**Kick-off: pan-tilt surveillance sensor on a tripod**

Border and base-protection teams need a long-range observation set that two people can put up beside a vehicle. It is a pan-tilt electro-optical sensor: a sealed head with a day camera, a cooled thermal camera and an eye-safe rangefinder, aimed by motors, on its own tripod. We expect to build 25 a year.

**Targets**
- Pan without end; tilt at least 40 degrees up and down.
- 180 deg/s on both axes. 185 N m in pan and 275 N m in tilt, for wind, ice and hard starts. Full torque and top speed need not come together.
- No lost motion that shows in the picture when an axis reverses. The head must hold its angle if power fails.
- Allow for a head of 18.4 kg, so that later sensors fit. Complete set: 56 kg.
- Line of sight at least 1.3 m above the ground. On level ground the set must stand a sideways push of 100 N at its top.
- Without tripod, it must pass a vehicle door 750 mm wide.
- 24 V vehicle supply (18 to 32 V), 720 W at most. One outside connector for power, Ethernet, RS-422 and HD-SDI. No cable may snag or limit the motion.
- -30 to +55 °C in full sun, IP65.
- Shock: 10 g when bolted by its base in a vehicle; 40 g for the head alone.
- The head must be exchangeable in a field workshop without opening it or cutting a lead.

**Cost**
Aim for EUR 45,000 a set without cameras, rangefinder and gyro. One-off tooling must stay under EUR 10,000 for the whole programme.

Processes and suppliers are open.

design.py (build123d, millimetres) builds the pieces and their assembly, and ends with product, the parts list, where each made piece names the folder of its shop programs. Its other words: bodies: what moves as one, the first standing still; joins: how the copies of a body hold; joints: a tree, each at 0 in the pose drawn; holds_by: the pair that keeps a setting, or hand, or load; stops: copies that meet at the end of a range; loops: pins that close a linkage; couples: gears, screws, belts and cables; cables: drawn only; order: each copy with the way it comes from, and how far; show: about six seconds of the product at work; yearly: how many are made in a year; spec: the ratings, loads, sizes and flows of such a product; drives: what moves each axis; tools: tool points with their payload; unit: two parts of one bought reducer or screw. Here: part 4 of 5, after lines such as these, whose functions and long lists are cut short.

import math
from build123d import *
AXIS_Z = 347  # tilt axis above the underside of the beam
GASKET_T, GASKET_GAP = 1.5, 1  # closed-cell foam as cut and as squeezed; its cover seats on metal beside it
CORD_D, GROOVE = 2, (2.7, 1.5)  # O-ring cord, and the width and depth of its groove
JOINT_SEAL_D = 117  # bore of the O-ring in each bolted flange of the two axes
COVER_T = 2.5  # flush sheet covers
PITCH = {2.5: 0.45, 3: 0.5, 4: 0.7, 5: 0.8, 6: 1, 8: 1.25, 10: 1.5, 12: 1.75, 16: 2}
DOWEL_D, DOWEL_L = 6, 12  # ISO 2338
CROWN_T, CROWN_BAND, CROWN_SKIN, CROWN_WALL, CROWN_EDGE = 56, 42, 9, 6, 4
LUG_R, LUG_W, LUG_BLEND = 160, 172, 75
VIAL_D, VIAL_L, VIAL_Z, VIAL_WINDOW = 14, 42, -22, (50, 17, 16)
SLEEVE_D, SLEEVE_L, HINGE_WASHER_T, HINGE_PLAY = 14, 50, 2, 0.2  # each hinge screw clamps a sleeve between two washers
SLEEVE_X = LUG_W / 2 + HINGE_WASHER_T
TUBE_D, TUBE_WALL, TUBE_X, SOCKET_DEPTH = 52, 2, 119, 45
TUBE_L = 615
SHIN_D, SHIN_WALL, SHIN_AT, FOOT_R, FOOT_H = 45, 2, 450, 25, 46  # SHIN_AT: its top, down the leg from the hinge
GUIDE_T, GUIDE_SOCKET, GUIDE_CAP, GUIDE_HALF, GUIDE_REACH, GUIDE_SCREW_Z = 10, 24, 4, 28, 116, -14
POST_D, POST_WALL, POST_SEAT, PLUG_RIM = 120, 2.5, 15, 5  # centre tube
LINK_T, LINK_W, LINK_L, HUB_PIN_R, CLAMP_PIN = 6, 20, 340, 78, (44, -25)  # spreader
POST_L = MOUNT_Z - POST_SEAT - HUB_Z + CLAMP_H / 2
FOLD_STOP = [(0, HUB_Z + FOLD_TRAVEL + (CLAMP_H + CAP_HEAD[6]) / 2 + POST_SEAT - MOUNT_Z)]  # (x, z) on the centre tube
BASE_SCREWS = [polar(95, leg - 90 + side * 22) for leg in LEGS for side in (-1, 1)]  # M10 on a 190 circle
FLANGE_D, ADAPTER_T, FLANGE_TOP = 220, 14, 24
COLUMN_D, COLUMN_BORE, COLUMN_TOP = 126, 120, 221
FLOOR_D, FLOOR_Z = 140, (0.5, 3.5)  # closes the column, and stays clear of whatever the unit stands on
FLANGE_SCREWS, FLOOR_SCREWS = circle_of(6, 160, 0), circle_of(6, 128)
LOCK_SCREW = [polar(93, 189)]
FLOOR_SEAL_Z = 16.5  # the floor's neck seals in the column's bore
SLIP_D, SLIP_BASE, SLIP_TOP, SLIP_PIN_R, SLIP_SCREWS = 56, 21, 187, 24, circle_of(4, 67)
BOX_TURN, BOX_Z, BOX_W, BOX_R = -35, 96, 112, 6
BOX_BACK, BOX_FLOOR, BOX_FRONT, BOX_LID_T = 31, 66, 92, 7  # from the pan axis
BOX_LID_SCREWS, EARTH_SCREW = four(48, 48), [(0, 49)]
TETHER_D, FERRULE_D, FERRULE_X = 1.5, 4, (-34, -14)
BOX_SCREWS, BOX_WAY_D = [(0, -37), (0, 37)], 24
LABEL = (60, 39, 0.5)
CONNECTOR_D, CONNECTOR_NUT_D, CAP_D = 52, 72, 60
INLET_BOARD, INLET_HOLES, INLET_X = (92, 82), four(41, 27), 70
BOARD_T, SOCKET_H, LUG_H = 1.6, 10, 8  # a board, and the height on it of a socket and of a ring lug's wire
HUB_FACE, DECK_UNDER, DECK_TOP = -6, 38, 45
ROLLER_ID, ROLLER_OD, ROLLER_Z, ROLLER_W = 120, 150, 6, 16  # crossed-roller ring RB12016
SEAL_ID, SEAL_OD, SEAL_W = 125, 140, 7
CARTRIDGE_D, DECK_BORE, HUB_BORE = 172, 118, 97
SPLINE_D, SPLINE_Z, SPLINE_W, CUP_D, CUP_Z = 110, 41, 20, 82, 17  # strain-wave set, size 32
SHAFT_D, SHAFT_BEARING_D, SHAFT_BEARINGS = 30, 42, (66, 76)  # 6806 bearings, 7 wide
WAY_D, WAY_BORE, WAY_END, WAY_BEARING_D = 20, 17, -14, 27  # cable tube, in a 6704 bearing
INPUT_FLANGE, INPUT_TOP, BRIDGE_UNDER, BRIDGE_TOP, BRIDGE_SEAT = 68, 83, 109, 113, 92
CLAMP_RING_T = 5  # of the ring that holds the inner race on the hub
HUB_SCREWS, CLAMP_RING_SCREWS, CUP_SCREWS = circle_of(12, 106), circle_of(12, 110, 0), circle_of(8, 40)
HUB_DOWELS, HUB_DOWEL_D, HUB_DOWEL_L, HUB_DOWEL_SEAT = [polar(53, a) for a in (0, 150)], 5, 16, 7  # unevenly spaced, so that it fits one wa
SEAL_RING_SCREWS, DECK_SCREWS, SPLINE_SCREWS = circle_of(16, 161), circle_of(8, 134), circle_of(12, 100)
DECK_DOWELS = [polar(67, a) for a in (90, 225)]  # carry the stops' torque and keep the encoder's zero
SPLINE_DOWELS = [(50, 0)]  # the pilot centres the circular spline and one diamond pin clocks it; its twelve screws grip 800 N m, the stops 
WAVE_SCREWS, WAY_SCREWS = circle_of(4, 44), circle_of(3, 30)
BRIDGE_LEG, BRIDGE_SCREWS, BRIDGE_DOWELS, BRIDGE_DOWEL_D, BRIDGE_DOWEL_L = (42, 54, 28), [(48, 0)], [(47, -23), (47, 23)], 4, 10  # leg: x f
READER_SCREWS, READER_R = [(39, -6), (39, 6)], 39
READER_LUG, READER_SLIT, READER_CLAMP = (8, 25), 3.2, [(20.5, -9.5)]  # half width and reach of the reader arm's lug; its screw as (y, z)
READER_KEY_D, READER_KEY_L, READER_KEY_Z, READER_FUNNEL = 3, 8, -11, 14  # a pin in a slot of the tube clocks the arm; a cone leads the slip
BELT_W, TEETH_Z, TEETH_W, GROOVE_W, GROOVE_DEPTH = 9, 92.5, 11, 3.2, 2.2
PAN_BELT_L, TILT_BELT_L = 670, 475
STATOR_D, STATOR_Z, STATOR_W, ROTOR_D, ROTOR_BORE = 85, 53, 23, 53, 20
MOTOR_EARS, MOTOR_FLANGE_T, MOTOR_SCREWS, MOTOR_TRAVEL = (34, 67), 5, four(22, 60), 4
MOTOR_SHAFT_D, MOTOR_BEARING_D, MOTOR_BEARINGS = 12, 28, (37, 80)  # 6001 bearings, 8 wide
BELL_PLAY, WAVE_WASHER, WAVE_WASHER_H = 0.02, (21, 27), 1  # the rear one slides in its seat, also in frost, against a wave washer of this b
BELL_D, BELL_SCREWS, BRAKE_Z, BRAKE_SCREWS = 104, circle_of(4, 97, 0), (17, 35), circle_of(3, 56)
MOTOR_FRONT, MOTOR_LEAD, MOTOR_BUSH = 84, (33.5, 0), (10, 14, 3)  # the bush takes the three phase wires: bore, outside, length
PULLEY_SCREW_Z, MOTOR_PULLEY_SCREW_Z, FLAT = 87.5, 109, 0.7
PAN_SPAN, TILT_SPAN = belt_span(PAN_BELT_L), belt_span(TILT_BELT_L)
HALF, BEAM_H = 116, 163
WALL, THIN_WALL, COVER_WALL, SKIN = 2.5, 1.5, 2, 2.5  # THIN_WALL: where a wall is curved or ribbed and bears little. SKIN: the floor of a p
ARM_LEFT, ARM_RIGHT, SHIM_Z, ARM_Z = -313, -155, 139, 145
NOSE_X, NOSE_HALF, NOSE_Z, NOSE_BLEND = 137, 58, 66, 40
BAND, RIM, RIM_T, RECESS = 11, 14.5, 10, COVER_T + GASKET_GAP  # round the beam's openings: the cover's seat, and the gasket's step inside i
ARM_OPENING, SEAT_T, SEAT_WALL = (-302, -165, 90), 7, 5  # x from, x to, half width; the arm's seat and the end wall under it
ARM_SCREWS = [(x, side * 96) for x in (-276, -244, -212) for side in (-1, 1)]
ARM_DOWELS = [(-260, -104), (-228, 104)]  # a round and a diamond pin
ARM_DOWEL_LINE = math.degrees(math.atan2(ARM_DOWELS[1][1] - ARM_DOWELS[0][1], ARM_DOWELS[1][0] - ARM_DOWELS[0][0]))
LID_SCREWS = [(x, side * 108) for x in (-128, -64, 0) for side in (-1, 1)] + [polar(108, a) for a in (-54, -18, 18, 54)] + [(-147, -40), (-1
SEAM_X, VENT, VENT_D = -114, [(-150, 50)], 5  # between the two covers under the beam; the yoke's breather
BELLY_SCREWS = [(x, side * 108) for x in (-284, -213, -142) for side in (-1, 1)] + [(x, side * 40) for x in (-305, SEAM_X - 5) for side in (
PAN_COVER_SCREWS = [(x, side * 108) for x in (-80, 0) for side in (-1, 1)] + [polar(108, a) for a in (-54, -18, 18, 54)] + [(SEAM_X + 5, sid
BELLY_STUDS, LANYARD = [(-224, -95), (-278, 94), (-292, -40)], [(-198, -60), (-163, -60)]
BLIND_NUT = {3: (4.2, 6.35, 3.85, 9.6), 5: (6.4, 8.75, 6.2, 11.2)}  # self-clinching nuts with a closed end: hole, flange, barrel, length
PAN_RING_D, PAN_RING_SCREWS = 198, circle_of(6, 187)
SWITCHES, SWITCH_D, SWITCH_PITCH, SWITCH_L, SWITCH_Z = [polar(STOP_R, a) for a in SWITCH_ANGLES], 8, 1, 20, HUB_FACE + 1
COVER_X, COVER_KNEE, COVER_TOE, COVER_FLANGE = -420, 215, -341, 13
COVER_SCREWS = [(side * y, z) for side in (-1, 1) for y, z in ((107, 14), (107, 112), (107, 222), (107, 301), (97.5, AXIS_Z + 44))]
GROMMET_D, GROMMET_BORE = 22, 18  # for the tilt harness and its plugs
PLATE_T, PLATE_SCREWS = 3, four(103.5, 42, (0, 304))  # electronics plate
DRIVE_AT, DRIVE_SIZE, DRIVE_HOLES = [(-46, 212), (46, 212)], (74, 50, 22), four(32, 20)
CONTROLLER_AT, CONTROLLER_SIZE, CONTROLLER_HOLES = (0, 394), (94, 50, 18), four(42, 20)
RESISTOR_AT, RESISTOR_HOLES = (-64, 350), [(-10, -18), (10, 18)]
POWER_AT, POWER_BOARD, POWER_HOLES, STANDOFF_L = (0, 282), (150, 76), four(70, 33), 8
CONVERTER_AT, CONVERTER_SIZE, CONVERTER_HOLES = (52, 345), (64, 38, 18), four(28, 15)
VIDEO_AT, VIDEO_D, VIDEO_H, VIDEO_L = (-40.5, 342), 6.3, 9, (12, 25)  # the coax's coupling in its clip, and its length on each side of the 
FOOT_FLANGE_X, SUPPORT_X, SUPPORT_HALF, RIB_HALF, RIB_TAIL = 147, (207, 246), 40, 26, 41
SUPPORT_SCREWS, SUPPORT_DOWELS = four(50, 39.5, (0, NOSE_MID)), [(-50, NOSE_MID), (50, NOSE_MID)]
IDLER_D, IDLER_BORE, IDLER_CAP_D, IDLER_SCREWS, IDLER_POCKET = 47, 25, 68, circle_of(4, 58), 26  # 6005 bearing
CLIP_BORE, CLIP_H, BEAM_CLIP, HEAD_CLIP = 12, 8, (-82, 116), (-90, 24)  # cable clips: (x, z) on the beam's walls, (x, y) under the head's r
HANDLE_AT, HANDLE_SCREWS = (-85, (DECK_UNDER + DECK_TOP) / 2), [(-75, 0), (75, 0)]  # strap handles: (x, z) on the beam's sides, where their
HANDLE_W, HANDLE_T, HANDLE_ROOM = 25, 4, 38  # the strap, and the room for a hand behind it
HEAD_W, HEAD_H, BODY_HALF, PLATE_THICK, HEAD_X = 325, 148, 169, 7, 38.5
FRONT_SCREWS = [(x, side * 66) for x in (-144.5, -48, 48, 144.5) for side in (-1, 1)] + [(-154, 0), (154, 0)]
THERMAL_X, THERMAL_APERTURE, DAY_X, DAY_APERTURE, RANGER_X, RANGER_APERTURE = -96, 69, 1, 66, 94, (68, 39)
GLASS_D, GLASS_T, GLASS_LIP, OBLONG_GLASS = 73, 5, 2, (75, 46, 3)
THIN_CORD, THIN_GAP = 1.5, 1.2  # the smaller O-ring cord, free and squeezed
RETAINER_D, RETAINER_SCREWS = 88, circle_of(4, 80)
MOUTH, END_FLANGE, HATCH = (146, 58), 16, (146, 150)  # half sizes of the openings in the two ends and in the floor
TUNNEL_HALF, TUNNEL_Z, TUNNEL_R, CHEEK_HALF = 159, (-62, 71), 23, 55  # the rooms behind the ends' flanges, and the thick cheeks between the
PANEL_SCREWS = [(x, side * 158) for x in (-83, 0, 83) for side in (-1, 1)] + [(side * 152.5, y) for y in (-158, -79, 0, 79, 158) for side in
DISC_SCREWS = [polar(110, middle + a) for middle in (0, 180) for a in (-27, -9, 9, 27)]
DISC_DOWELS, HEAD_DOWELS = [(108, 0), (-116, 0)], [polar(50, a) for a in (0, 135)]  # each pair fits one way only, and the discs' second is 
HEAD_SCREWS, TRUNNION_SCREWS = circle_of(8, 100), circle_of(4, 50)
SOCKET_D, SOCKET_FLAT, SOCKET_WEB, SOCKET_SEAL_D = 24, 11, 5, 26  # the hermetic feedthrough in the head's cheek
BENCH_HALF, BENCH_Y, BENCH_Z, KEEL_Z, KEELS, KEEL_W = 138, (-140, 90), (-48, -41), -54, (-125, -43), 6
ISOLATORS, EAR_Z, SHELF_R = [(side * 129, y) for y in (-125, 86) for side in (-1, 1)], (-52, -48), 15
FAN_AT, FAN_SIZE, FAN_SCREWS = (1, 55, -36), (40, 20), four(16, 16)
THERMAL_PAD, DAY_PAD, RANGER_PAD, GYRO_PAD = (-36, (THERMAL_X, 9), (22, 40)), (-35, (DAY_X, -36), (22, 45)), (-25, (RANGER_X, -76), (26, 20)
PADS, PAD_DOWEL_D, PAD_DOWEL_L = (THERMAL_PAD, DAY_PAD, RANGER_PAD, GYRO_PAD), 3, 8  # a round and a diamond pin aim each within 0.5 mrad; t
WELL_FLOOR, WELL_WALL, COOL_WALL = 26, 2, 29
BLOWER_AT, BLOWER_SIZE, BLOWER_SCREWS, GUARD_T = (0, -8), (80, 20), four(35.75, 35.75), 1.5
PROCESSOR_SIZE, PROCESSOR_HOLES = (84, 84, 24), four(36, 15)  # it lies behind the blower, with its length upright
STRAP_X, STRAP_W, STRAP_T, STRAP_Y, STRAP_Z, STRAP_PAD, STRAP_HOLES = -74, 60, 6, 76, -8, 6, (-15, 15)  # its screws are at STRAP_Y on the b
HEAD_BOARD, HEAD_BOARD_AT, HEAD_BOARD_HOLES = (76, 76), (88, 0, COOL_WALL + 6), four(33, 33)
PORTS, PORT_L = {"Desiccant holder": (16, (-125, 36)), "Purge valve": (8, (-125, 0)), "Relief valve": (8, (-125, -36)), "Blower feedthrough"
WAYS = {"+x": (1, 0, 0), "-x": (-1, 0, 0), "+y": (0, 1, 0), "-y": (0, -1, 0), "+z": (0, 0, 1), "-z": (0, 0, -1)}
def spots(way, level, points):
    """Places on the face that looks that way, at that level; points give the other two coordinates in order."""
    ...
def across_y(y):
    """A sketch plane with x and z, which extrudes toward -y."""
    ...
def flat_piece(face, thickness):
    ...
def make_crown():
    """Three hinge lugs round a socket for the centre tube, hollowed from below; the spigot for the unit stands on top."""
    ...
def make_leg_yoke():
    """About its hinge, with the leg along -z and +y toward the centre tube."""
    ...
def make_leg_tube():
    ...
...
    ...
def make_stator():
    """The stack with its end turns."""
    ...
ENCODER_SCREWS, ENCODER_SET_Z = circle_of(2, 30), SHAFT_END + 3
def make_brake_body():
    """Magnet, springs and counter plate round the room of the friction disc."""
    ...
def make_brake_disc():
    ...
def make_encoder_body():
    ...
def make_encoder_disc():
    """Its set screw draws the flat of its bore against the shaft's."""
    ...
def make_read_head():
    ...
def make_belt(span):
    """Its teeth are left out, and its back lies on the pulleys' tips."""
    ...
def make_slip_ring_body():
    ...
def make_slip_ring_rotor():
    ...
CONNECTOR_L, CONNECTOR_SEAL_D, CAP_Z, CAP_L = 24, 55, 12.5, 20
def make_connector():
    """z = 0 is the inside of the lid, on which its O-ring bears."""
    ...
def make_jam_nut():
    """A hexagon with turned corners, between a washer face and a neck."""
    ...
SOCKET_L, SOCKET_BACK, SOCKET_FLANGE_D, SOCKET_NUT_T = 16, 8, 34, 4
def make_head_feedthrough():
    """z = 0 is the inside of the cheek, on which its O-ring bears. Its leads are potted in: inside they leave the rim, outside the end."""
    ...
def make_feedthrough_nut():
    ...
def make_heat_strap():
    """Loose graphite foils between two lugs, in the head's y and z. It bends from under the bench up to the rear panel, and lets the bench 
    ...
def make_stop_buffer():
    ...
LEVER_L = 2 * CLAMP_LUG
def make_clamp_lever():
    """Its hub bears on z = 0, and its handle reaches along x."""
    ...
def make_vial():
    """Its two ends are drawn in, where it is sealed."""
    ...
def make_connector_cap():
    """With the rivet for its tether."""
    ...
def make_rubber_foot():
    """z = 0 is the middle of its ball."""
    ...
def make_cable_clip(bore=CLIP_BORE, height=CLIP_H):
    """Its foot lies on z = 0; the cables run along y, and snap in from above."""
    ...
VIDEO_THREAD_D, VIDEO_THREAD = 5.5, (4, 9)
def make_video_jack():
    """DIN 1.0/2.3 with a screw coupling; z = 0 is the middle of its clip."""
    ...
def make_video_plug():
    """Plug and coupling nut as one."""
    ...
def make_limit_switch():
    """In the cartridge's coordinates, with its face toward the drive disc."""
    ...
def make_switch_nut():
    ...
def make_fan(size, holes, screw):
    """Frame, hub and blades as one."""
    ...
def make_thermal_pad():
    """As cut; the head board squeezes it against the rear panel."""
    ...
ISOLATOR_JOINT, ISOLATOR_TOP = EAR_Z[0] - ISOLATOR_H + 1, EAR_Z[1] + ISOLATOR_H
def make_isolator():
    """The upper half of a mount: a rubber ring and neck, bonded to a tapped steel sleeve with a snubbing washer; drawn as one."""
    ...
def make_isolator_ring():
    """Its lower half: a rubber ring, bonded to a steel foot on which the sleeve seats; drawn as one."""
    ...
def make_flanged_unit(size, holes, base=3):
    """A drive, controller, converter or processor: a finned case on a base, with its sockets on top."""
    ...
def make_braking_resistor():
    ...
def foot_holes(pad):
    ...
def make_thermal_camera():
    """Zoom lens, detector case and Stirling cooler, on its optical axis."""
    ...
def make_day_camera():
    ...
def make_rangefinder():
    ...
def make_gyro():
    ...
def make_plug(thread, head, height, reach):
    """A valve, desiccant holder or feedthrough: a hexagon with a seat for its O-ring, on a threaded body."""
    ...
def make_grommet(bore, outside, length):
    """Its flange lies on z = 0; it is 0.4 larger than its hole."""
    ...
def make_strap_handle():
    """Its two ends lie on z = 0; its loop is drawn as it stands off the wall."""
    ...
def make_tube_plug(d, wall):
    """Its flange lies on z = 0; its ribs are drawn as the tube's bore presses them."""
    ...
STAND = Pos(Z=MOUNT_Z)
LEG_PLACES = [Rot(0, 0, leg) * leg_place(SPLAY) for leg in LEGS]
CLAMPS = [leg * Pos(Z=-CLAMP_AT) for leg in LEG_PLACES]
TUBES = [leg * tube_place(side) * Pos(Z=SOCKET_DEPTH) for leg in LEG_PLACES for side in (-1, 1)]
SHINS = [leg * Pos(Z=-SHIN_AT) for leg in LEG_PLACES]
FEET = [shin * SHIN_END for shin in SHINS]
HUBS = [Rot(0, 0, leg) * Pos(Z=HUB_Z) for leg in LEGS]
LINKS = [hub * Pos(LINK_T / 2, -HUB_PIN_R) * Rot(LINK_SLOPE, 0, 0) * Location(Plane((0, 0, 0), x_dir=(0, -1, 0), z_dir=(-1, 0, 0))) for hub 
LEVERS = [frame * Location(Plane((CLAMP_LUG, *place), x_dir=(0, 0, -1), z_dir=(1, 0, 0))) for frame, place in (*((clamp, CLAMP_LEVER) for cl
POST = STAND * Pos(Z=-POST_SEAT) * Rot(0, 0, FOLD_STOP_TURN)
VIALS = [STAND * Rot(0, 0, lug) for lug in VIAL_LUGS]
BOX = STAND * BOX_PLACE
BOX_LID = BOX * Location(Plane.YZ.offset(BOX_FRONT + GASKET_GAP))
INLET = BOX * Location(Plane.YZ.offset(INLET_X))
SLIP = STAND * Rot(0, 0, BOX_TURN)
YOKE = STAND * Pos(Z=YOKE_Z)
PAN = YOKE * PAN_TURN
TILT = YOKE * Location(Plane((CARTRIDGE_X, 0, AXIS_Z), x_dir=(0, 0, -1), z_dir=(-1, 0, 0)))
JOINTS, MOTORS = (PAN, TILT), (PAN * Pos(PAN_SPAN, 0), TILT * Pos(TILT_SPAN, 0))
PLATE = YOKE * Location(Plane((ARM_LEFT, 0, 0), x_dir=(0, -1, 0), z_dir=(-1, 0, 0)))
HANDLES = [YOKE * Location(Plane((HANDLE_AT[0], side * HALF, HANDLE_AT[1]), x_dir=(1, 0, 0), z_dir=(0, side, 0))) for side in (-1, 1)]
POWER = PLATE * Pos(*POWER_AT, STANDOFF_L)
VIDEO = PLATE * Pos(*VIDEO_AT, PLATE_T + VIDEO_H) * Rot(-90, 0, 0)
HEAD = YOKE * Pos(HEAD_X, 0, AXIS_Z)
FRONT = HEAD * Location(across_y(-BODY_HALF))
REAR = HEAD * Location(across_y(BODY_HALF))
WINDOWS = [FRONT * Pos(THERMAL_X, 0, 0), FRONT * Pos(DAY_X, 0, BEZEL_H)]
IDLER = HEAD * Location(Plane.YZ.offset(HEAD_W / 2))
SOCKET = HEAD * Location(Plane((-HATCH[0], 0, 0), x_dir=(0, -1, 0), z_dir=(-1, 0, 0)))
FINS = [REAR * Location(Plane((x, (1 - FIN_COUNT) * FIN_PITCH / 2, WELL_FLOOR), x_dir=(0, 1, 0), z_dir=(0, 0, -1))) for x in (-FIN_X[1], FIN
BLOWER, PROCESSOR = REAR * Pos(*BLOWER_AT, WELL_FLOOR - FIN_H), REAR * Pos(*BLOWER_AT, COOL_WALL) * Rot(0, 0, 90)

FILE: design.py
IDLER_CAP_PLACE = YOKE * Location(Plane.YZ.offset(SUPPORT_X[1] - COVER_T)) * Pos(0, AXIS_Z)
SQUEEZE = (GASKET_T - GASKET_GAP) / 2
JOINT_SEALS = [STAND * Pos(Z=COLUMN_TOP - GROOVE[1] / 2), *(joint * Pos(Z=HUB_FACE + GROOVE[1] / 2) for joint in JOINTS),
               TILT * Pos(Z=DISC_BACK - GROOVE[1] / 2), TILT * Pos(Z=HEAD_SIDE + GROOVE[1] / 2), STAND * Pos(Z=FLOOR_SEAL_Z)]
PORT = {name: REAR * spots("-z", WELL_FLOOR, [place])[0] for name, (_, place) in PORTS.items()}
CLIPS = [*(YOKE * Location(Plane((BEAM_CLIP[0], side * (HALF - THIN_WALL), BEAM_CLIP[1]), x_dir=(0, 0, 1), z_dir=(0, -side, 0))) for side in (-1, 1)),
         HEAD * Location(Plane((*HEAD_CLIP, TUNNEL_Z[1]), x_dir=(0, 1, 0), z_dir=(0, 0, -1)))]


def placed(frames, way, level, points):
    """Screw places on a face of each frame."""
    return [frame * spot for frame in (frames if isinstance(frames, (list, tuple)) else [frames]) for spot in spots(way, level, points)]


def at(places, piece):
    return [place * piece for place in places]


if __name__ == "__main__":
    cap, sunk_screw, button = make_cap_screw, make_sunk_screw, make_button_screw
    hinges = lambda x: [leg * spots(way, side * x, [(0, 0)])[0] for leg in LEG_PLACES for way, side in (("-x", -1), ("+x", 1))]
    link_pins = lambda way, x: placed(CLAMPS, way, x, [CLAMP_PIN]) + placed(HUBS, way, x, [(-HUB_PIN_R, 0)])
    pad_pins = lambda k: [HEAD * Pos(*pad_dowels(pad)[k], pad[0] - PAD_DOWEL_L / 2) for pad in PADS]
    shaft_bearings = [joint * Pos(Z=z) for joint in JOINTS for z in SHAFT_BEARINGS]
    motor_bearings = [motor * Pos(Z=z) for motor in MOTORS for z in MOTOR_BEARINGS]
    m10_washer, dowel = ring(10.5, 20, 0, HINGE_WASHER_T), ring(0, DOWEL_D, 0, DOWEL_L)
    assembly = Compound(children=[
        STAND * make_crown(),  # Crown-1
        *at([lug * Pos(-VIAL_L / 2, VIAL_WINDOW[2] - VIAL_D / 2 - LUG_R, VIAL_Z) * Rot(0, 90, 0) for lug in VIALS], make_vial()),  # Spirit level
        POST * make_centre_tube(),  # Centre tube-1
        POST * Pos(Z=-POST_L) * make_centre_tube_plug(),  # Centre tube plug-1
        *at(placed(POST, "+y", POST_D / 2, FOLD_STOP), cap(6, 12)),  # Fold stop screw
        *at(placed(POST, "-y", math.sqrt((POST_D / 2 - POST_WALL) ** 2 - 6**2), FOLD_STOP), make_lock_nut(6)),  # Fold stop nut
        HUBS[0] * make_spreader_hub(),  # Spreader hub-1
        *at(LEG_PLACES, make_leg_yoke()),  # Leg yoke
        *at(TUBES, make_leg_tube()),  # Leg tube
        *at(CLAMPS, make_leg_clamp()),  # Leg clamp
        *at(SHINS, make_lower_leg()),  # Lower leg
        *at(placed(TUBES, "-z", -TUBE_L, [(0, 0)]), make_tube_plug(TUBE_D, TUBE_WALL)),  # Leg tube plug
        *at(SHINS, make_leg_guide()),  # Leg guide
        *at(placed(SHINS, "+y", GUIDE_HALF, [(0, GUIDE_SCREW_Z)]), cap(6, 65)),  # Leg guide screw
        *at(placed(SHINS, "-y", -GUIDE_HALF, [(0, GUIDE_SCREW_Z)]), make_lock_nut(6)),  # Leg guide nut
        *at(FEET, make_foot()),  # Foot
        *at([foot * Pos(Z=5 - FOOT_R - FOOT_H) for foot in FEET], make_rubber_foot()),  # Rubber foot
        *at(LEVERS, make_clamp_lever()),  # Clamp lever
        *at(hinges(LUG_W / 2), m10_washer),  # Thrust washer
        *at(hinges(SLEEVE_X), ring(10.2, SLEEVE_D - 0.06, 0, SLEEVE_L)),  # Hinge sleeve
        *at(hinges(SLEEVE_X + SLEEVE_L), m10_washer),  # Hinge washer
        *at(hinges(SLEEVE_X + SLEEVE_L + HINGE_WASHER_T), cap(10, 70)),  # Hinge screw
        *at(LINKS, make_spreader_link()),  # Spreader link
        *at(link_pins("+x", 9), cap(6, 25)),  # Link screw
        *at(link_pins("-x", -9), make_lock_nut(6)),  # Link nut
        *at(placed(STAND, "-z", -CROWN_SKIN, BASE_SCREWS), cap(10, 22)),  # Base screw

        STAND * make_adapter_disc(),  # Adapter disc-1
        STAND * make_column(),  # Column-1
        STAND * make_collar(),  # Collar-1
        STAND * make_column_floor(),  # Column floor-1
        *at(placed(STAND, "-z", 7, FLANGE_SCREWS), cap(6, 16)),  # Flange screw
        *at(placed(STAND, "+z", FLANGE_TOP, LOCK_SCREW), cap(16, 45)),  # Lock screw
        *at(placed(STAND, "-z", FLOOR_Z[0], FLOOR_SCREWS), sunk_screw(3, 8)),  # Floor screw
        *at(placed(STAND, "-z", COLUMN_TOP - 7, HUB_SCREWS), cap(5, 20)),  # Column screw
        SLIP * make_slip_ring_body(),  # Slip ring body-1
        STAND * make_slip_ring_rotor(),  # Slip ring rotor-1
        *at(placed(SLIP, "+z", SLIP_BASE + 4, SLIP_SCREWS), cap(4, 10)),  # Slip ring screw
        BOX * make_connector_box(),  # Connector box-1

        *at(placed(BOX, "+x", BOX_FLOOR, BOX_SCREWS), button(4, 12)),  # Box screw
        *at(placed(BOX, "-x", math.sqrt((COLUMN_BORE / 2) ** 2 - 4**2), BOX_SCREWS), make_lock_nut(4)),  # Box nut
        BOX * Location(across_y(-BOX_W / 2)) * Pos(BOX_FRONT - LABEL[0] / 2 - 0.5, 3) * make_label(),  # Label-1
        BOX * Location(Plane.YZ.offset(BOX_FLOOR)) * make_grommet(20, BOX_WAY_D, 8),  # Box grommet-1
        INLET * make_inlet_board(),  # Inlet board-1
        *at(placed(INLET, "+z", BOARD_T, INLET_HOLES), cap(3, 6)),  # Inlet board screw
        BOX_LID * Pos(Z=-GASKET_GAP - SQUEEZE) * make_box_gasket(),  # Box gasket-1
        BOX_LID * make_box_lid(),  # Box lid-1
        *at(placed(BOX_LID, "+z", BOX_LID_T - 5, BOX_LID_SCREWS), cap(4, 12)),  # Box lid screw
        *at(placed(BOX_LID, "+z", BOX_LID_T, EARTH_SCREW), cap(4, 16)),  # Earth screw
        BOX_LID * Pos(Z=-GROOVE[1] / 2) * make_o_ring(CONNECTOR_SEAL_D, CORD_D),  # Connector O-ring-1
        BOX_LID * make_connector(),  # Connector-1
        BOX_LID * Pos(Z=BOX_LID_T) * make_jam_nut(),  # Jam nut-1
        BOX_LID * Pos(Z=BOX_LID_T + CAP_Z) * make_connector_cap(),  # Connector cap-1
        BOX_LID * Pos(0, EARTH_SCREW[0][1], BOX_LID_T + FERRULE_D / 2) * Rot(0, 90, 0) * ring(TETHER_D, FERRULE_D, *FERRULE_X),  # Tether ferrule-1

        *at(JOINTS, make_bearing_housing()),  # Bearing housing
        *at(JOINTS, make_seal_ring()),  # Seal ring
        *at(JOINTS, make_output_hub()),  # Output hub
        *at(JOINTS, make_clamp_ring()),  # Clamp ring
        *at(JOINTS, make_roller_race(True)),  # Crossed roller inner
        *at(JOINTS, make_roller_race(False)),  # Crossed roller outer
        *at([joint * Pos(Z=SEAL_Z) for joint in JOINTS], make_lip_seal(SEAL_ID, SEAL_OD, SEAL_W)),  # Lip seal
        *at([joint * Pos(Z=CORD_Z) for joint in JOINTS], make_o_ring(CARTRIDGE_D - 3, CORD_D)),  # Cartridge O-ring
        *at([joint * Pos(Z=RING_FACE + THIN_GAP / 2) for joint in JOINTS], make_o_ring(ROLLER_OD, THIN_CORD)),  # Seal ring O-ring
        *at(JOINT_SEALS, make_o_ring(JOINT_SEAL_D, CORD_D)),  # Flange O-ring
        *at(JOINTS, make_circular_spline()),  # Circular spline
        *at(JOINTS, make_flexspline()),  # Flexspline
        *at(JOINTS, make_wave_generator()),  # Wave generator
        *at(JOINTS, make_input_housing()),  # Input housing
        *at(JOINTS, make_input_shaft()),  # Input shaft
        *at(shaft_bearings, ring(SHAFT_D, 34.5, 0, 7)),  # Input bearing inner
        *at(shaft_bearings, ring(34.6, SHAFT_BEARING_D, 0, 7)),  # Input bearing outer
        *at(JOINTS, make_input_pulley()),  # Input pulley
        *at(JOINTS, make_tube_bridge()),  # Tube bridge
        *at(JOINTS, make_cable_tube()),  # Cable tube
        *at(JOINTS, ring(WAY_D, 22.7, HUB_WEB, HUB_WEB + 4)),  # Tube bearing inner
        *at(JOINTS, ring(22.8, WAY_BEARING_D, HUB_WEB, HUB_WEB + 4)),  # Tube bearing outer
        *at(JOINTS, ring(66, HUB_BORE - 0.06, HUB_WEB - 3, HUB_WEB)),  # Encoder ring
        *at(JOINTS, make_reader_arm()),  # Reader arm
        *at(JOINTS, make_read_head()),  # Read head
        *at(placed(JOINTS, "-z", HUB_FACE + HUB_DOWEL_SEAT, HUB_DOWELS), ring(0, HUB_DOWEL_D, 0, HUB_DOWEL_L)),  # Hub dowel
        *at(placed(JOINTS, "+z", SPLINE_Z - HUB_DOWEL_SEAT, SPLINE_DOWELS), make_diamond_pin(HUB_DOWEL_D, HUB_DOWEL_L, HUB_DOWEL_SEAT)),  # Spline dowel
        *at(placed(JOINTS, "+z", DECK_UNDER - DOWEL_L / 2, DECK_DOWELS), dowel),  # Deck dowel
        *at(placed(JOINTS, "+z", INPUT_FLANGE - BRIDGE_DOWEL_L / 2, BRIDGE_DOWELS), ring(0, BRIDGE_DOWEL_D, 0, BRIDGE_DOWEL_L)),  # Bridge dowel
        *at(placed(JOINTS, "+x", WAY_BORE / 2 + 0.2, [(0, READER_KEY_Z)]), ring(0, READER_KEY_D, 0, READER_KEY_L)),  # Reader key
        *at(placed(JOINTS, "+z", ROLLER_TOP + CLAMP_RING_T, CLAMP_RING_SCREWS), sunk_screw(5, 14)),  # Clamp ring screw
        *at(placed(JOINTS, "-z", SEAL_Z + 4.5, SEAL_RING_SCREWS), cap(4, 12)),  # Seal ring screw
        *at(placed(JOINTS, "-z", HUB_WEB, CUP_SCREWS), cap(8, 18)),  # Flexspline screw
        *at(placed(JOINTS, "+z", WAVE_TOP + 4, WAVE_SCREWS), sunk_screw(4, 12)),  # Wave generator screw
        *at(placed(JOINTS, "+z", INPUT_FLANGE, SPLINE_SCREWS), cap(5, 35)),  # Spline screw
        *at(placed(JOINTS, "+z", DECK_TOP, DECK_SCREWS), cap(6, 16)),  # Deck screw
        *at(placed(JOINTS, "+z", BRIDGE_SEAT, BRIDGE_SCREWS), cap(4, 30)),  # Bridge screw
        *at(placed(JOINTS, "+z", BRIDGE_TOP, WAY_SCREWS), sunk_screw(3, 8)),  # Tube screw
        *at(placed(JOINTS, "-z", READER_Z - 4, READER_SCREWS), cap(2.5, 8)),  # Read head screw
        *at(placed(JOINTS, "+x", SHAFT_D / 2 - FLAT + 6, [(0, PULLEY_SCREW_Z)]), make_set_screw(4, 6)),  # Input pulley screw
        *at(placed(JOINTS, "+x", READER_LUG[0], READER_CLAMP), cap(3, 16)),  # Reader arm screw

        *at(MOTORS, make_motor_housing()),  # Motor housing
        *at(MOTORS, make_end_bell()),  # End bell
        *at(MOTORS, make_motor_shaft()),  # Motor shaft
        *at(MOTORS, make_stator()),  # Stator
        *at(MOTORS, ring(ROTOR_BORE, ROTOR_D, STATOR_Z, STATOR_Z + STATOR_W)),  # Rotor
        *at(motor_bearings, ring(MOTOR_SHAFT_D, 17.1, 0, 8)),  # Motor bearing inner
        *at(motor_bearings, ring(17.2, MOTOR_BEARING_D, 0, 8)),  # Motor bearing outer
        *at(MOTORS, ring(*WAVE_WASHER, BELL_SEAT, MOTOR_BEARINGS[0])),  # Wave washer
        *at(MOTORS, make_brake_body()),  # Brake body
        *at(MOTORS, make_brake_disc()),  # Brake disc
        *at(MOTORS, make_encoder_body()),  # Motor encoder
        *at(MOTORS, make_encoder_disc()),  # Motor encoder disc
        *at(MOTORS, make_motor_pulley()),  # Motor pulley
        *at(placed(MOTORS, "+z", MOTOR_FRONT, [MOTOR_LEAD]), make_grommet(*MOTOR_BUSH)),  # Motor bush
        *at(placed(MOTORS, "-x", -BRAKE_SHAFT_D / 2 - 4, [(0, ENCODER_SET_Z)]), make_set_screw(3, 4)),  # Encoder disc screw
        PAN * make_belt(PAN_SPAN),  # Pan belt-1
        TILT * make_belt(TILT_SPAN),  # Tilt belt-1
        *at(placed(MOTORS, "-z", BELL_FACE, BELL_SCREWS), cap(3, 8)),  # End bell screw
        *at(placed(MOTORS, "-z", BRAKE_Z[0], BRAKE_SCREWS), cap(3, 25)),  # Brake screw
        *at(placed(MOTORS, "-z", BRAKE_Z[0] - 3, ENCODER_SCREWS), cap(2.5, 8)),  # Motor encoder screw
        *at(placed(MOTORS, "+z", MOTOR_FLANGE_TOP, MOTOR_SCREWS), ring(5.3, 10, 0, 1)),  # Motor washer
        *at(placed(MOTORS, "+z", MOTOR_FLANGE_TOP + 1, MOTOR_SCREWS), cap(5, 12)),  # Motor screw
        *at(placed(MOTORS, "+x", MOTOR_SHAFT_D / 2 - FLAT + 6, [(0, MOTOR_PULLEY_SCREW_Z)]), make_set_screw(4, 6)),  # Motor pulley screw

        YOKE * make_beam(),  # Beam-1
        YOKE * Pos(Z=BEAM_H - RECESS - SQUEEZE) * make_lid_gasket(),  # Lid gasket-1
        YOKE * Pos(Z=BEAM_H - COVER_T) * make_beam_lid(),  # Beam lid-1
        *at(placed(YOKE, "+z", BEAM_H, LID_SCREWS), sunk_screw(3, 6)),  # Beam lid screw
        YOKE * Pos(Z=COVER_T - SQUEEZE) * make_underside_gasket(),  # Underside gasket-1
        YOKE * make_underside_cover(),  # Underside cover-1
        *at(placed(YOKE, "-z", 0, BELLY_SCREWS), sunk_screw(3, 6)),  # Underside screw
        YOKE * Pos(*VENT[0], COVER_T) * ring(0, VENT_D + 7, 0, 0.3),  # Breather-1
        YOKE * Pos(Z=COVER_T - SQUEEZE) * make_pan_gasket(),  # Pan gasket-1
        YOKE * make_pan_cover(),  # Pan cover-1
        *at(placed(YOKE, "-z", 0, PAN_COVER_SCREWS), sunk_screw(3, 6)),  # Pan cover screw
        *at(placed(YOKE, "+z", COVER_T, BELLY_STUDS), make_blind_nut(5)),  # Accessory nut
        *at(placed(YOKE, "-z", 0, BELLY_STUDS), cap(5, 8)),  # Accessory screw
        *at(placed(YOKE, "+z", COVER_T, LANYARD), make_blind_nut(3)),  # Lanyard nut
        *at(placed(YOKE, "-z", 0, LANYARD), button(3, 6)),  # Lanyard screw
        *at(CLIPS, make_cable_clip()),  # Cable clip
        *at(HANDLES, make_strap_handle()),  # Strap handle
        *at(placed(HANDLES, "+z", HANDLE_T, HANDLE_SCREWS), cap(4, 12)),  # Handle screw
        YOKE * make_pan_ring(),  # Pan ring-1
        *at(placed(YOKE, "+z", COVER_T, PAN_RING_SCREWS), cap(3, 6)),  # Pan ring screw
        YOKE * Pos(Z=SHIM_Z) * make_arm_shim(),  # Arm shim-1
        YOKE * make_drive_arm(),  # Drive arm-1
        YOKE * Pos(*ARM_DOWELS[0], SHIM_Z - 5) * ring(0, DOWEL_D, 0, 16),  # Arm dowel-1
        YOKE * Pos(*ARM_DOWELS[1], SHIM_Z - 5) * Rot(0, 0, ARM_DOWEL_LINE) * make_diamond_pin(DOWEL_D, 16, 5),  # Arm diamond pin-1
        *at(placed(YOKE, "-z", SHIM_Z - SEAT_T, ARM_SCREWS), cap(6, 22)),  # Arm screw
        TILT * make_barrel_ring(),  # Barrel ring-1
        *at(placed(TILT, "-z", SEAL_Z, RING_SCREWS), sunk_screw(3, 12)),  # Barrel ring screw
        *at(placed(TILT, "+z", 0, SWITCHES), make_limit_switch()),  # Limit switch
        *at(placed(TILT, "+z", RING_BACK, SWITCHES), make_switch_nut()),  # Switch nut
        PLATE * make_electronics_plate(),  # Electronics plate-1
        PLATE * Pos(0, AXIS_Z, PLATE_T) * make_grommet(GROMMET_BORE, GROMMET_D, 4),  # Grommet-1
        *at(placed(PLATE, "+z", PLATE_T, PLATE_SCREWS), cap(4, 10)),  # Plate screw
        *at([PLATE * Pos(*p, PLATE_T) for p in DRIVE_AT], make_flanged_unit(DRIVE_SIZE, DRIVE_HOLES)),  # Servo drive
        PLATE * Pos(*CONTROLLER_AT, PLATE_T) * make_flanged_unit(CONTROLLER_SIZE, CONTROLLER_HOLES),  # Motion controller-1
        PLATE * Pos(*RESISTOR_AT, PLATE_T) * make_braking_resistor(),  # Braking resistor-1
        PLATE * Pos(*CONVERTER_AT, PLATE_T) * make_flanged_unit(CONVERTER_SIZE, CONVERTER_HOLES),  # Converter-1
        PLATE * Pos(*VIDEO_AT, PLATE_T) * make_cable_clip(VIDEO_D, VIDEO_H),  # Video clip-1
        VIDEO * make_video_jack(),  # Video jack-1
        VIDEO * make_video_plug(),  # Video plug-1
        *at(placed(PLATE, "+z", PLATE_T + 3, UNIT_SCREWS), cap(3, 6)),  # Unit screw
        *at(placed(PLATE, "+z", 0, about(POWER_AT, POWER_HOLES)), ring(3, 4.2, 0, STANDOFF_L)),  # Standoff
        POWER * make_power_board(),  # Power board-1
        *at(placed(POWER, "+z", BOARD_T, POWER_HOLES), cap(3, 8)),  # Power board screw
        YOKE * Location(Plane.YZ.offset(COVER_FACE - SQUEEZE)) * make_cover_gasket(),  # Cover gasket-1
        YOKE * make_side_cover(),  # Side cover-1
        *at(placed(YOKE, "-x", COVER_FACE - COVER_FLANGE, COVER_SCREWS), cap(6, 22)),  # Cover screw
        YOKE * make_support_arm(),  # Support arm-1
        *at(placed(YOKE, "+x", NOSE_X - DOWEL_L / 2, SUPPORT_DOWELS), dowel),  # Support dowel
        *at(placed(YOKE, "+x", FOOT_FLANGE_X, SUPPORT_SCREWS), cap(8, 25)),  # Support screw
        IDLER * Pos(Z=IDLER_Z - 8.5) * make_lip_seal(30, IDLER_D, 7),  # Idler seal-1
        IDLER * Pos(Z=IDLER_Z) * ring(IDLER_BORE, 32, 0, 12),  # Idler bearing inner-1
        IDLER * Pos(Z=IDLER_Z) * ring(32.1, IDLER_D, 0, 12),  # Idler bearing outer-1
        IDLER_CAP_PLACE * make_idler_cap(),  # Idler cap-1
        IDLER_CAP_PLACE * Pos(Z=CAP_SEAL_Z) * make_o_ring(IDLER_D - 2 * GROOVE[1], CORD_D),  # Idler O-ring-1
        *at(placed(IDLER_CAP_PLACE, "+z", COVER_T, IDLER_SCREWS), sunk_screw(3, 8)),  # Idler cap screw

        TILT * make_drive_disc(),  # Drive disc-1
        *at([TILT * place for place in BUFFERS], make_stop_buffer()),  # Stop buffer
        *at(placed(TILT, "-z", DISC_BACK + 5.5, HUB_SCREWS), cap(5, 14)),  # Drive disc screw
        TILT * Pos(*DISC_DOWELS[0], DISC_BACK - DOWEL_L / 2) * dowel,  # Disc dowel-1
        TILT * Pos(*DISC_DOWELS[1], DISC_BACK - DOWEL_L / 2) * make_diamond_pin(DOWEL_D, DOWEL_L, DOWEL_L / 2),  # Disc diamond pin-1
        TILT * make_head_disc(),  # Head disc-1
        *at(placed(TILT, "+z", HEAD_SIDE - DOWEL_L / 2, HEAD_DOWELS), dowel),  # Head dowel
        *at(placed(TILT, "+z", DISC_BACK - 7, HEAD_SCREWS), cap(6, 16)),  # Head disc screw
        *at(placed(TILT, "-z", HEAD_DISC_BACK, DISC_SCREWS), cap(8, 18)),  # Head fixing screw
        HEAD * make_head_body(),  # Head body-1
        SOCKET * make_head_feedthrough(),  # Head feedthrough-1
        SOCKET * Pos(Z=-GROOVE[1] / 2) * make_o_ring(SOCKET_SEAL_D, CORD_D),  # Feedthrough O-ring-1
        SOCKET * Pos(Z=SOCKET_WEB) * make_feedthrough_nut(),  # Feedthrough nut-1
        IDLER * make_trunnion(),  # Trunnion-1
        *at(placed(IDLER, "+z", 5, TRUNNION_SCREWS), sunk_screw(5, 14)),  # Trunnion screw
        IDLER * Pos(Z=IDLER_Z + 12) * make_idler_washer(),  # Idler washer-1
        *at(placed(IDLER, "+z", IDLER_Z + 15, [(0, 0)]), button(6, 12)),  # Idler screw
        *at([FRONT * Pos(Z=-GROOVE[1] / 2), REAR * Pos(Z=GROOVE[1] / 2)], make_cord_ring(MOUTH)),  # End O-ring
        FRONT * make_front_plate(),  # Front plate-1
        REAR * make_rear_panel(),  # Rear panel-1
        *at(placed(FRONT, "+z", PLATE_THICK, FRONT_SCREWS) + placed(REAR, "-z", -PLATE_THICK, FRONT_SCREWS), cap(6, 16)),  # End plate screw
        WINDOWS[0] * Pos(Z=GLASS_Z) * ring(0, GLASS_D, 0, GLASS_T),  # Thermal window-1
        WINDOWS[1] * Pos(Z=GLASS_Z) * ring(0, GLASS_D, 0, GLASS_T),  # Day window-1
        FRONT * Pos(RANGER_X, 0, SURROUND_TOP - 2 - OBLONG_GLASS[2]) * flat_piece(SlotOverall(*OBLONG_GLASS[:2]), OBLONG_GLASS[2]),  # Rangefinder window-1
        *at([window * Pos(Z=GLASS_Z + GLASS_T + THIN_GAP / 2) for window in WINDOWS], make_o_ring(GLASS_D - 2 * THIN_CORD, THIN_CORD)),  # Window O-ring
        *at(WINDOWS, make_window_retainer()),  # Window retainer
        *at(placed(WINDOWS, "-z", -2.5, RETAINER_SCREWS), cap(3, 8)),  # Retainer screw
        PORT["Purge valve"] * make_plug(8, 15, 12, 16),  # Purge valve-1
        PORT["Relief valve"] * make_plug(8, 15, 10, 16),  # Relief valve-1
        PORT["Blower feedthrough"] * make_plug(8, 15, 8, 16),  # Blower feedthrough-1
        PORT["Desiccant holder"] * make_plug(16, 24, 8, 50),  # Desiccant holder-1
        *at([PORT[name] * Pos(Z=THIN_GAP / 2) for name, (d, _) in PORTS.items() if d == 8], make_o_ring(9, THIN_CORD)),  # Port O-ring
        PORT["Desiccant holder"] * Pos(Z=THIN_GAP / 2) * make_o_ring(17, THIN_CORD),  # Desiccant O-ring-1
        *at(FINS, make_cooling_fins()),  # Cooling fins
        BLOWER * make_fan(BLOWER_SIZE, BLOWER_SCREWS, 4),  # Blower-1
        REAR * Pos(Z=GUARD_Z) * make_blower_guard(),  # Blower guard-1
        *at(placed(BLOWER, "-z", -GUARD_T, BLOWER_SCREWS), button(4, 30)),  # Blower screw

        HEAD * Pos(Z=PANEL_SEAT + GROOVE[1] / 2) * make_cord_ring(HATCH),  # Panel O-ring-1
        HEAD * Pos(Z=-HEAD_H / 2) * make_bottom_panel(),  # Bottom panel-1
        *at(placed(HEAD, "-z", NOTCH_DEPTH - HEAD_H / 2, PANEL_SCREWS), button(4, 10)),  # Panel screw
        HEAD * make_sensor_bench(),  # Sensor bench-1
        *at(placed(HEAD, "+z", 0, ISOLATORS), make_isolator()),  # Isolator
        *at(placed(HEAD, "+z", 0, ISOLATORS), make_isolator_ring()),  # Isolator ring
        *at(placed(HEAD, "-z", PANEL_SEAT, ISOLATORS), sunk_screw(6, 25)),  # Isolator screw
        HEAD * make_heat_strap(),  # Heat strap-1
        *at(placed(HEAD, "-z", BENCH_Z[0] - STRAP_T, STRAP_SCREWS), button(4, 12)),  # Strap screw
        *at(placed(REAR, "+z", COOL_WALL + STRAP_PAD + STRAP_T, WALL_SCREWS), button(4, 10)),  # Strap wall screw
        *at(pad_pins(0), ring(0, PAD_DOWEL_D, 0, PAD_DOWEL_L)),  # Sensor dowel
        *at([place * Rot(0, 0, 90) for place in pad_pins(1)], make_diamond_pin(PAD_DOWEL_D, PAD_DOWEL_L, PAD_DOWEL_L / 2)),  # Sensor diamond pin
        HEAD * Pos(*FAN_AT) * make_fan(FAN_SIZE, FAN_SCREWS, 3),  # Fan-1
        *at(placed(HEAD * Pos(*FAN_AT), "+z", FAN_SIZE[1], FAN_SCREWS), cap(3, 25)),  # Fan screw
        HEAD * Pos(THERMAL_X, 0) * make_thermal_camera(),  # Thermal camera-1
        HEAD * Pos(DAY_X, 0) * make_day_camera(),  # Day camera-1
        HEAD * Pos(RANGER_X, 0) * make_rangefinder(),  # Rangefinder-1
        HEAD * Pos(*GYRO_PAD[1], GYRO_PAD[0]) * make_gyro(),  # Gyro-1
        PROCESSOR * make_flanged_unit(PROCESSOR_SIZE, PROCESSOR_HOLES, 4),  # Video processor-1
        *at(placed(HEAD, "-z", BENCH_Z[0], pad_screws(THERMAL_PAD) + pad_screws(DAY_PAD) + pad_screws(GYRO_PAD)), cap(4, 20)),  # Camera screw
        *at(placed(HEAD, "-z", BENCH_Z[0], pad_screws(RANGER_PAD)), cap(4, 30)),  # Rangefinder screw
        *at(placed(REAR, "+z", COOL_WALL + 4, PROCESSOR_SCREWS), cap(3, 8)),  # Processor screw
        REAR * Pos(*HEAD_BOARD_AT[:2], COOL_WALL) * make_thermal_pad(),  # Thermal pad-1
        REAR * Pos(*HEAD_BOARD_AT) * make_head_board(),  # Head board-1
        *at(placed(REAR * Pos(*HEAD_BOARD_AT), "+z", BOARD_T, HEAD_BOARD_HOLES), cap(3, 6)),  # Head board screw
    ])


# ================================================================ product
TAN, BLACK, DYED, BARE, STEEL, RUBBER = "#d6c19f paint", "#26272a paint", "black anodised", "aluminium", "stainless steel", "black rubber"
BILLET, SHEET, HARD_BILLET, SHAFT_STEEL = "aluminium 6061-T6", "aluminium 5052-H32", "aluminium 7075-T6", "alloy steel 42CrMo4"


def made(material, finish, *names):
    return {name: {"folder": name.lower().replace(" ", "_"), "material": material, "finish": finish} for name in names}


def standard(size, *names, finish=STEEL):
    return {name: {"bought": size, "finish": finish} for name in names}


def unit(name, material, finish, grams, *threads):
    return {"bought": name, "material": material, "finish": finish, "grams": grams, **({"threads": sum(threads, [])} if threads else {})}


def threads(d, points, z0, z1, male=False, pitch=None):
    return [{"male": male, "d": d, "pitch": pitch or PITCH[d], "from": [*p, z0], "to": [*p, z1]} for p in points]


def copies(name, count, group=0):
    """The names of the group-th set of so many copies."""
    return [f"{name}-{group * count + k + 1}" for k in range(count)]


def one(group, *names):
    return [f"{name}-{group + 1}" for name in names]


def point(frame, *p):
    return [round(v, 3) for v in (frame * Pos(*p)).position]


def heading(frame, way):
    return [round(v, 6) for v in (frame * Pos(*WAYS[way])).position - frame.position]


def put(names, frame=None, way=None, travel=60):
    return {"put": names, **({"from": heading(frame, way), "travel": travel} if frame else {})}


def group(name, *steps):
    return {"group": name, "steps": list(steps)}


ORIGIN = [(0, 0)]
REDUCER = "strain wave reducer, component set size 32, 100:1, 281 N m"
ROLLER = "crossed roller bearing RB12016, 120 x 150 x 16, preloaded"
MOTOR = "frameless brushless servo motor 85 x 23, 24 V 400 W, 2.3 N m, 4800 rpm"
BRAKE = "spring-applied brake 24 V 8 W, 3 N m"
ENCODER = "modular motor encoder 5 V, 17 bit"
SLIP_RING = "slip ring with gold fibre brushes, 76 lines, 60 A, HD-SDI and Ethernet, drag 0.1 N m"
PIECES = {
    **made(BILLET, BLACK, "Crown", "Leg yoke", "Leg clamp", "Foot", "Centre tube plug", "Spreader hub"),
    **made(BILLET, DYED, "Leg tube", "Lower leg", "Centre tube"),
    **made("acetal (POM)", "black plastic", "Leg guide"),
    **made(SHEET, BLACK, "Spreader link", "Label"),
    **made(BILLET, TAN, "Adapter disc", "Column", "Collar", "Connector box", "Box lid", "Beam", "Pan ring", "Arm shim", "Drive arm", "Barrel ring", "Side cover", "Support arm",
           "Idler cap", "Drive disc", "Head disc", "Head body", "Front plate", "Rear panel", "Bottom panel"),
    **made(SHEET, TAN, "Beam lid", "Underside cover", "Pan cover", "Blower guard"),
    **made("aluminium 3003-H14", DYED, "Cooling fins"),
    **made(BILLET, BARE, "Column floor", "Bearing housing", "Clamp ring", "Input housing", "Input pulley", "Motor pulley", "Tube bridge", "Reader arm", "End bell", "Electronics plate"),
    **made(BILLET, DYED, "Seal ring", "Motor housing", "Sensor bench", "Window retainer"),
    **made(HARD_BILLET, "dark grey anodised aluminium", "Output hub", "Cable tube", "Trunnion"),
    **made(BILLET, BARE, "Idler washer"),
    **made(SHAFT_STEEL, "blackened steel", "Input shaft", "Motor shaft"),
    **made("foam", RUBBER, "Box gasket", "Lid gasket", "Underside gasket", "Pan gasket", "Cover gasket"),
    **made("FR4", "green", "Inlet board", "Power board", "Head board"),
    # Screws are A4-80 stainless, and all are set with medium threadlocker; those of the reducers and the clamp rings are steel of class 12.9
    **standard("ISO4762 M5x35", "Spline screw", finish="blackened steel"),
    **standard("ISO4762 M8x18", "Flexspline screw", finish="blackened steel"),
    **standard("ISO10642 M5x14", "Clamp ring screw", finish="blackened steel"),
    **standard("ISO4762 M2.5x8", "Read head screw", "Motor encoder screw"),
    **standard("ISO4762 M3x6", "Pan ring screw", "Unit screw", "Inlet board screw", "Head board screw"),
    **standard("ISO4762 M3x8", "Power board screw", "End bell screw", "Retainer screw", "Processor screw"),
    **standard("ISO4762 M3x16", "Reader arm screw"),
    **standard("ISO4762 M3x25", "Brake screw", "Fan screw"),
    **standard("ISO4762 M4x10", "Plate screw", "Slip ring screw"),
    **standard("ISO4762 M4x12", "Box lid screw", "Seal ring screw", "Handle screw"),
    **standard("ISO4762 M4x16", "Earth screw"),
    **standard("ISO4762 M4x20", "Camera screw"),
    **standard("ISO4762 M4x30", "Bridge screw", "Rangefinder screw"),
    **standard("ISO4762 M5x8", "Accessory screw"),
    **standard("ISO4762 M5x12", "Motor screw"),
    **standard("ISO4762 M5x14", "Drive disc screw"),
    **standard("ISO4762 M5x20", "Column screw"),
    **standard("ISO4762 M6x12", "Fold stop screw"),
    **standard("ISO4762 M6x16", "Flange screw", "Deck screw", "Head disc screw", "End plate screw"),
    **standard("ISO4762 M6x25", "Link screw"),
    **standard("ISO4762 M6x65", "Leg guide screw"),
    **standard("ISO4762 M6x22", "Arm screw", "Cover screw"),
    **standard("ISO4762 M8x18", "Head fixing screw"),
    **standard("ISO4762 M8x25", "Support screw"),
    **standard("ISO4762 M10x22", "Base screw"),
    **standard("ISO4762 M10x70", "Hinge screw"),
    **standard("ISO4762 M16x45", "Lock screw"),
    **standard("ISO10642 M3x6", "Beam lid screw", "Underside screw", "Pan cover screw"),
    **standard("ISO10642 M3x8", "Idler cap screw", "Tube screw", "Floor screw"),
    **standard("ISO10642 M3x12", "Barrel ring screw"),
    **standard("ISO10642 M4x12", "Wave generator screw"),
    **standard("ISO10642 M5x14", "Trunnion screw"),
    **standard("ISO10642 M6x25", "Isolator screw"),
    **standard("ISO7380 M3x6", "Lanyard screw"),
    **standard("ISO7380 M4x10", "Panel screw", finish="blackened stainless steel"),
    **standard("ISO7380 M4x10", "Strap wall screw"),
    **standard("ISO7380 M4x12", "Box screw", "Strap screw"),
    **standard("ISO7380 M4x30", "Blower screw"),
    **standard("ISO7380 M6x12", "Idler screw"),
    **standard("ISO4026 M3x4", "Encoder disc screw"),
    **standard("ISO4026 M4x6", "Input pulley screw", "Motor pulley screw"),
    **standard("ISO10511 M4", "Box nut"),
    **standard("ISO7040 M6", "Link nut", "Leg guide nut", "Fold stop nut"),
    **standard("ISO7089 M5", "Motor washer"),
    **standard("ISO7089 M10", "Thrust washer", "Hinge washer"),
    **standard("ISO2338 3x8", "Reader key", "Sensor dowel"),
    **standard("ISO2338 4x10", "Bridge dowel"),
    **standard("ISO2338 5x16", "Hub dowel"),
    **standard("ISO2338 6x12", "Support dowel", "Disc dowel", "Head dowel", "Deck dowel"),
    **standard("ISO2338 6x16", "Arm dowel"),
    **standard("STANDOFF M3x8", "Standoff"),
    **standard("BEARING 6001", "Motor bearing inner", "Motor bearing outer"),
    **standard("BEARING 6005", "Idler bearing inner", "Idler bearing outer"),
    **standard("ORING 169x2", "Cartridge O-ring", finish=RUBBER),
    **standard("ORING 150x1.5", "Seal ring O-ring", finish=RUBBER),
    **standard("ORING 117x2", "Flange O-ring", finish=RUBBER),
    **standard("ORING 70x1.5", "Window O-ring", finish=RUBBER),
    **standard("ORING 55x2", "Connector O-ring", finish=RUBBER),
    **standard("ORING 44x2", "Idler O-ring", finish=RUBBER),
    **standard("ORING 26x2", "Feedthrough O-ring", finish=RUBBER),
    **standard("ORING 17x1.5", "Desiccant O-ring", finish=RUBBER),
    **standard("ORING 9x1.5", "Port O-ring", finish=RUBBER),
    # Each diamond pin is pressed in with its lands square to the line to its pilot or round dowel
    "Spline dowel": unit("diamond locating pin 5 x 16, hardened and ground", "stainless steel", STEEL, 2),
    "Arm diamond pin": unit("diamond locating pin 6 x 16, hardened and ground", "stainless steel", STEEL, 2.5),
    "Disc diamond pin": unit("diamond locating pin 6 x 12, hardened and ground", "stainless steel", STEEL, 2.1),
    "Sensor diamond pin": unit("diamond locating pin 3 x 8, hardened and ground", "stainless steel", STEEL, 0.4),
    "End O-ring": unit("O-ring 255 x 2", "rubber EPDM", RUBBER, 3),
    "Panel O-ring": unit("O-ring 372 x 2", "rubber EPDM", RUBBER, 4),
    **{name: unit(f"self-clinching blind nut M{d}", "stainless steel", STEEL, grams, threads(d, ORIGIN, -NUT_SHANK, BLIND_NUT[d][3] - NUT_SHANK - 2.5))
       for name, d, grams in (("Accessory nut", 5, 2), ("Lanyard nut", 3, 1))},
    "Cable clip": unit("adhesive cable clip for a bundle of 12", "PA6", "black plastic", 1),
    "Strap handle": unit("strap handle of rubber-coated polyester webbing, 25 wide, 150 between screws, 1000 N", "PET", RUBBER, 40),
    "Video clip": {**unit("adhesive cable clip for 6", "PA6", "black plastic", 1), "flexible": True},
    "Video jack": unit("coax cable jack DIN 1.0/2.3, 75 ohm, screw coupling", "brass", "brass", 3, threads(VIDEO_THREAD_D, ORIGIN, *VIDEO_THREAD, True, 0.5)),
    "Video plug": unit("coax cable plug DIN 1.0/2.3, 75 ohm, screw coupling", "brass", "brass", 4, threads(VIDEO_THREAD_D, ORIGIN, VIDEO_THREAD[0] + 0.5, VIDEO_THREAD[1], False, 0.5)),
    "Fan": unit("fan 40 x 40 x 20, 12 V 2 W", "PBT", "black plastic", 30),
    "Blower": unit("fan 80 x 80 x 20, 12 V 4 W, 68 m3/h, IP68", "PBT", "black plastic", 80),
    "Spirit level": unit("spirit level vial 14 x 48", "acrylic", "#1d7a46 plastic", 7),
    "Hinge sleeve": unit("spacer sleeve 14 d9 x 10.2 x 50", "stainless steel", STEEL, 28),
    "Rubber foot": unit("rubber ball foot 50 with M10 stud", "rubber NR", RUBBER, 85, threads(10, ORIGIN, FOOT_R - 5, FOOT_R + 13, male=True)),
    "Clamp lever": unit("adjustable clamping lever 65, M8 x 30", "zinc", "black plastic", 75, threads(8, ORIGIN, 0, -LEVER_L, male=True)),
    "Slip ring body": unit(SLIP_RING, "aluminium", DYED, 420),
    "Slip ring rotor": unit(SLIP_RING, "brass", "brass", 180),
    # In the manner of MIL-DTL-38999, but larger than its shells; its jam-nut and coupling threads are drawn as one
    "Connector": unit("circular jam-nut inlet socket M52, 24 V 60 A, data and coax", "aluminium", BLACK, 95, threads(CONNECTOR_D, ORIGIN, 2, BOX_LID_T + CONNECTOR_L, True, 1.5)),
    "Jam nut": unit("jam nut M52 x 1.5", "aluminium", BLACK, 35, threads(CONNECTOR_D, ORIGIN, 0, 12, False, 1.5)),
    "Connector cap": unit("protective cap M52 with tether", "aluminium", BLACK, 55, threads(CONNECTOR_D, ORIGIN, 0, CONNECTOR_L - CAP_Z, False, 1.5)),
    "Tether ferrule": unit("crimp sleeve 4 x 20 for wire rope 1.5", "aluminium", DYED, 1),
    "Head feedthrough": unit("hermetic potted jam-nut feedthrough M24 with leads, 24 V 8 A, data and coax", "stainless steel", STEEL, 50, threads(SOCKET_D, ORIGIN, 2, SOCKET_L, True, 1)),
    "Feedthrough nut": unit("jam nut M24 x 1", "stainless steel", STEEL, 10, threads(SOCKET_D, ORIGIN, 0, SOCKET_NUT_T, False, 1)),
    # The switches are set in thread sealant, 1 mm from the drive disc
    "Limit switch": unit("inductive proximity switch M8 x 1 x 20, 24 V, 2 mm on all metals, IP68", "stainless steel", STEEL, 6,
                         threads(SWITCH_D, ORIGIN, SWITCH_Z, SWITCH_Z + SWITCH_L, True, SWITCH_PITCH)),
    "Switch nut": unit("thin nut M8 x 1", "stainless steel", STEEL, 3, threads(SWITCH_D, ORIGIN, 0, 4, False, SWITCH_PITCH)),
    "Crossed roller inner": unit(ROLLER, "bearing steel", "steel", 320),
    "Crossed roller outer": unit(ROLLER, "bearing steel", "steel", 400),
    "Lip seal": unit("rotary lip seal 125 x 140 x 7", "rubber NBR", RUBBER, 30),
    "Idler seal": unit("rotary lip seal 30 x 47 x 7", "rubber NBR", RUBBER, 10),
    "Circular spline": unit(REDUCER, "steel", "steel", 470),
    "Flexspline": unit(REDUCER, "steel", "steel", 130, threads(8, CUP_SCREWS, CUP_Z, CUP_Z + 9)),
    "Wave generator": unit(REDUCER, "steel", "steel", 290, threads(4, WAVE_SCREWS, WAVE_TOP, WAVE_TOP - 12)),
    "Input bearing inner": unit("ball bearing 6806-2RS, 30 x 42 x 7", "bearing steel", "steel", 10),
    "Input bearing outer": unit("ball bearing 6806-2RS, 30 x 42 x 7", "bearing steel", "steel", 16),
    "Tube bearing inner": unit("ball bearing 6704-2RS, 20 x 27 x 4", "bearing steel", "steel", 2),
    "Tube bearing outer": unit("ball bearing 6704-2RS, 20 x 27 x 4", "bearing steel", "steel", 4),
    "Encoder ring": unit("absolute magnetic encoder scale ring 97 x 66", "steel", "dark grey plastic", 45),
    "Read head": unit("absolute encoder read head 5 V, 20 bit, BiSS", "FR4", "green plastic", 6, threads(2.5, READER_SCREWS, READER_Z, READER_Z + 5)),
    "Stator": unit(MOTOR, "electrical steel", "copper", 430),
    "Rotor": unit(MOTOR, "steel", "steel", 160),
    "Wave washer": unit("wave washer 21 x 27 x 0.3 for a 6001, three waves, 2.2 high when free, 50 N at 1.0", "spring steel", "blackened steel", 0.5),
    "Brake body": unit(BRAKE, "steel", "zinc steel", 250, threads(2.5, ENCODER_SCREWS, BRAKE_Z[0], BRAKE_Z[0] + 6)),
    "Brake disc": unit(BRAKE, "steel", "dark grey plastic", 25),
    "Motor encoder": unit(ENCODER, "PBT", "black plastic", 12),
    "Motor encoder disc": unit(ENCODER, "aluminium", BARE, 4,
                               [{"male": False, "d": 3, "pitch": PITCH[3], "from": [-9.5, 0, ENCODER_SET_Z], "to": [-BRAKE_SHAFT_D / 2, 0, ENCODER_SET_Z]}]),
    "Pan belt": unit(f"timing belt HTD {PAN_BELT_L}-5M-{BELT_W}", "rubber CR", RUBBER, 24),
    "Tilt belt": unit(f"timing belt HTD {TILT_BELT_L}-5M-{BELT_W}", "rubber CR", RUBBER, 17),
    "Stop buffer": unit("polyurethane buffer pad 18 x 20 x 9, 95 Shore A", "rubber PU", RUBBER, 4),
    "Servo drive": unit("servo drive 12 to 55 V, 60 A, 100 A peak, with safe torque off and safely limited speed", "aluminium", "#2b4f8a paint", 110),
    "Motion controller": unit("two-axis motion controller 24 V 5 W, Ethernet and RS-422", "aluminium", "dark grey paint", 120),
    "Converter": unit("buck-boost converter, 9 to 60 V in, 24 V 8 A out, 97 %", "aluminium", DYED, 85),
    "Braking resistor": unit("braking resistor 0.68 ohm 50 W, 150 J a pulse, aluminium clad", "aluminium", "gold anodised aluminium", 30),
    "Grommet": unit("flanged cable bush 18 x 22 x 4", "rubber EPDM", RUBBER, 1),
    "Box grommet": unit("flanged cable bush 20 x 24 x 8", "rubber EPDM", RUBBER, 2),
    "Motor bush": unit("flanged cable bush 10 x 14 x 3", "rubber EPDM", RUBBER, 1),
    "Breather": unit("adhesive membrane vent 12 on a polyester ring, IP67", "PET", "white plastic", 0.1),
    "Heat strap": unit("flexible graphite foil heat strap 60 x 6 x 125, 4 W/K", "graphite", "dark grey plastic", 95),
    "Thermal pad": unit("very soft thermal pad 40 x 40 x 6.5, 3 W/m K, adhesive on one face", "silicone", "grey plastic", 30),
    "Leg tube plug": unit("ribbed end plug for tube 52 x 2", "LDPE", "black plastic", 8),
    "Thermal window": unit("germanium window 73 x 5, hard carbon coated", "germanium", "#0b0d10 plastic", 111),
    "Day window": unit("coated optical glass window 73 x 5", "glass", "#0b0d10 plastic", 53),
    "Rangefinder window": unit("coated filter glass window 75 x 46 x 3", "glass", "#14171a plastic", 23),
    "Purge valve": unit("nitrogen purge valve M8", "stainless steel", STEEL, 17, threads(8, ORIGIN, 0, -PORT_L, male=True)),
    "Relief valve": unit("pressure relief valve M8, opens outward at 25 kPa", "stainless steel", STEEL, 15, threads(8, ORIGIN, 0, -PORT_L, male=True)),
    "Blower feedthrough": unit("hermetic potted feedthrough M8, for a two-core lead", "stainless steel", STEEL, 12, threads(8, ORIGIN, 0, -PORT_L, male=True)),
    "Desiccant holder": unit("desiccant cartridge M16 x 50, takes 1 g of water", "aluminium", DYED, 24, threads(16, ORIGIN, 0, -PORT_L, male=True)),
    "Isolator": unit("two-piece snubbing mount 24, 330 N/mm each way, half with M6 sleeve", "silicone", RUBBER, 13, threads(6, ORIGIN, ISOLATOR_JOINT, ISOLATOR_TOP)),
    "Isolator ring": unit("two-piece snubbing mount 24, 330 N/mm each way, half with foot", "silicone", RUBBER, 9),
    "Thermal camera": unit("cooled mid-wave thermal camera with zoom lens, 24 V 35 W, bears 18 to 32 V", "aluminium", DYED, 3000,
                           threads(4, foot_holes(THERMAL_PAD), THERMAL_PAD[0], THERMAL_PAD[0] + 10)),
    "Day camera": unit("day camera 1920 x 1080 with 50x zoom lens, 12 V 8 W", "aluminium", "dark grey paint", 1300, threads(4, foot_holes(DAY_PAD), DAY_PAD[0], DAY_PAD[0] + 10)),
    "Rangefinder": unit("eye-safe laser rangefinder 1.5 um, 12 V 10 W", "aluminium", "gold anodised aluminium", 850, threads(4, foot_holes(RANGER_PAD), RANGER_PAD[0], RANGER_PAD[0] + 10)),
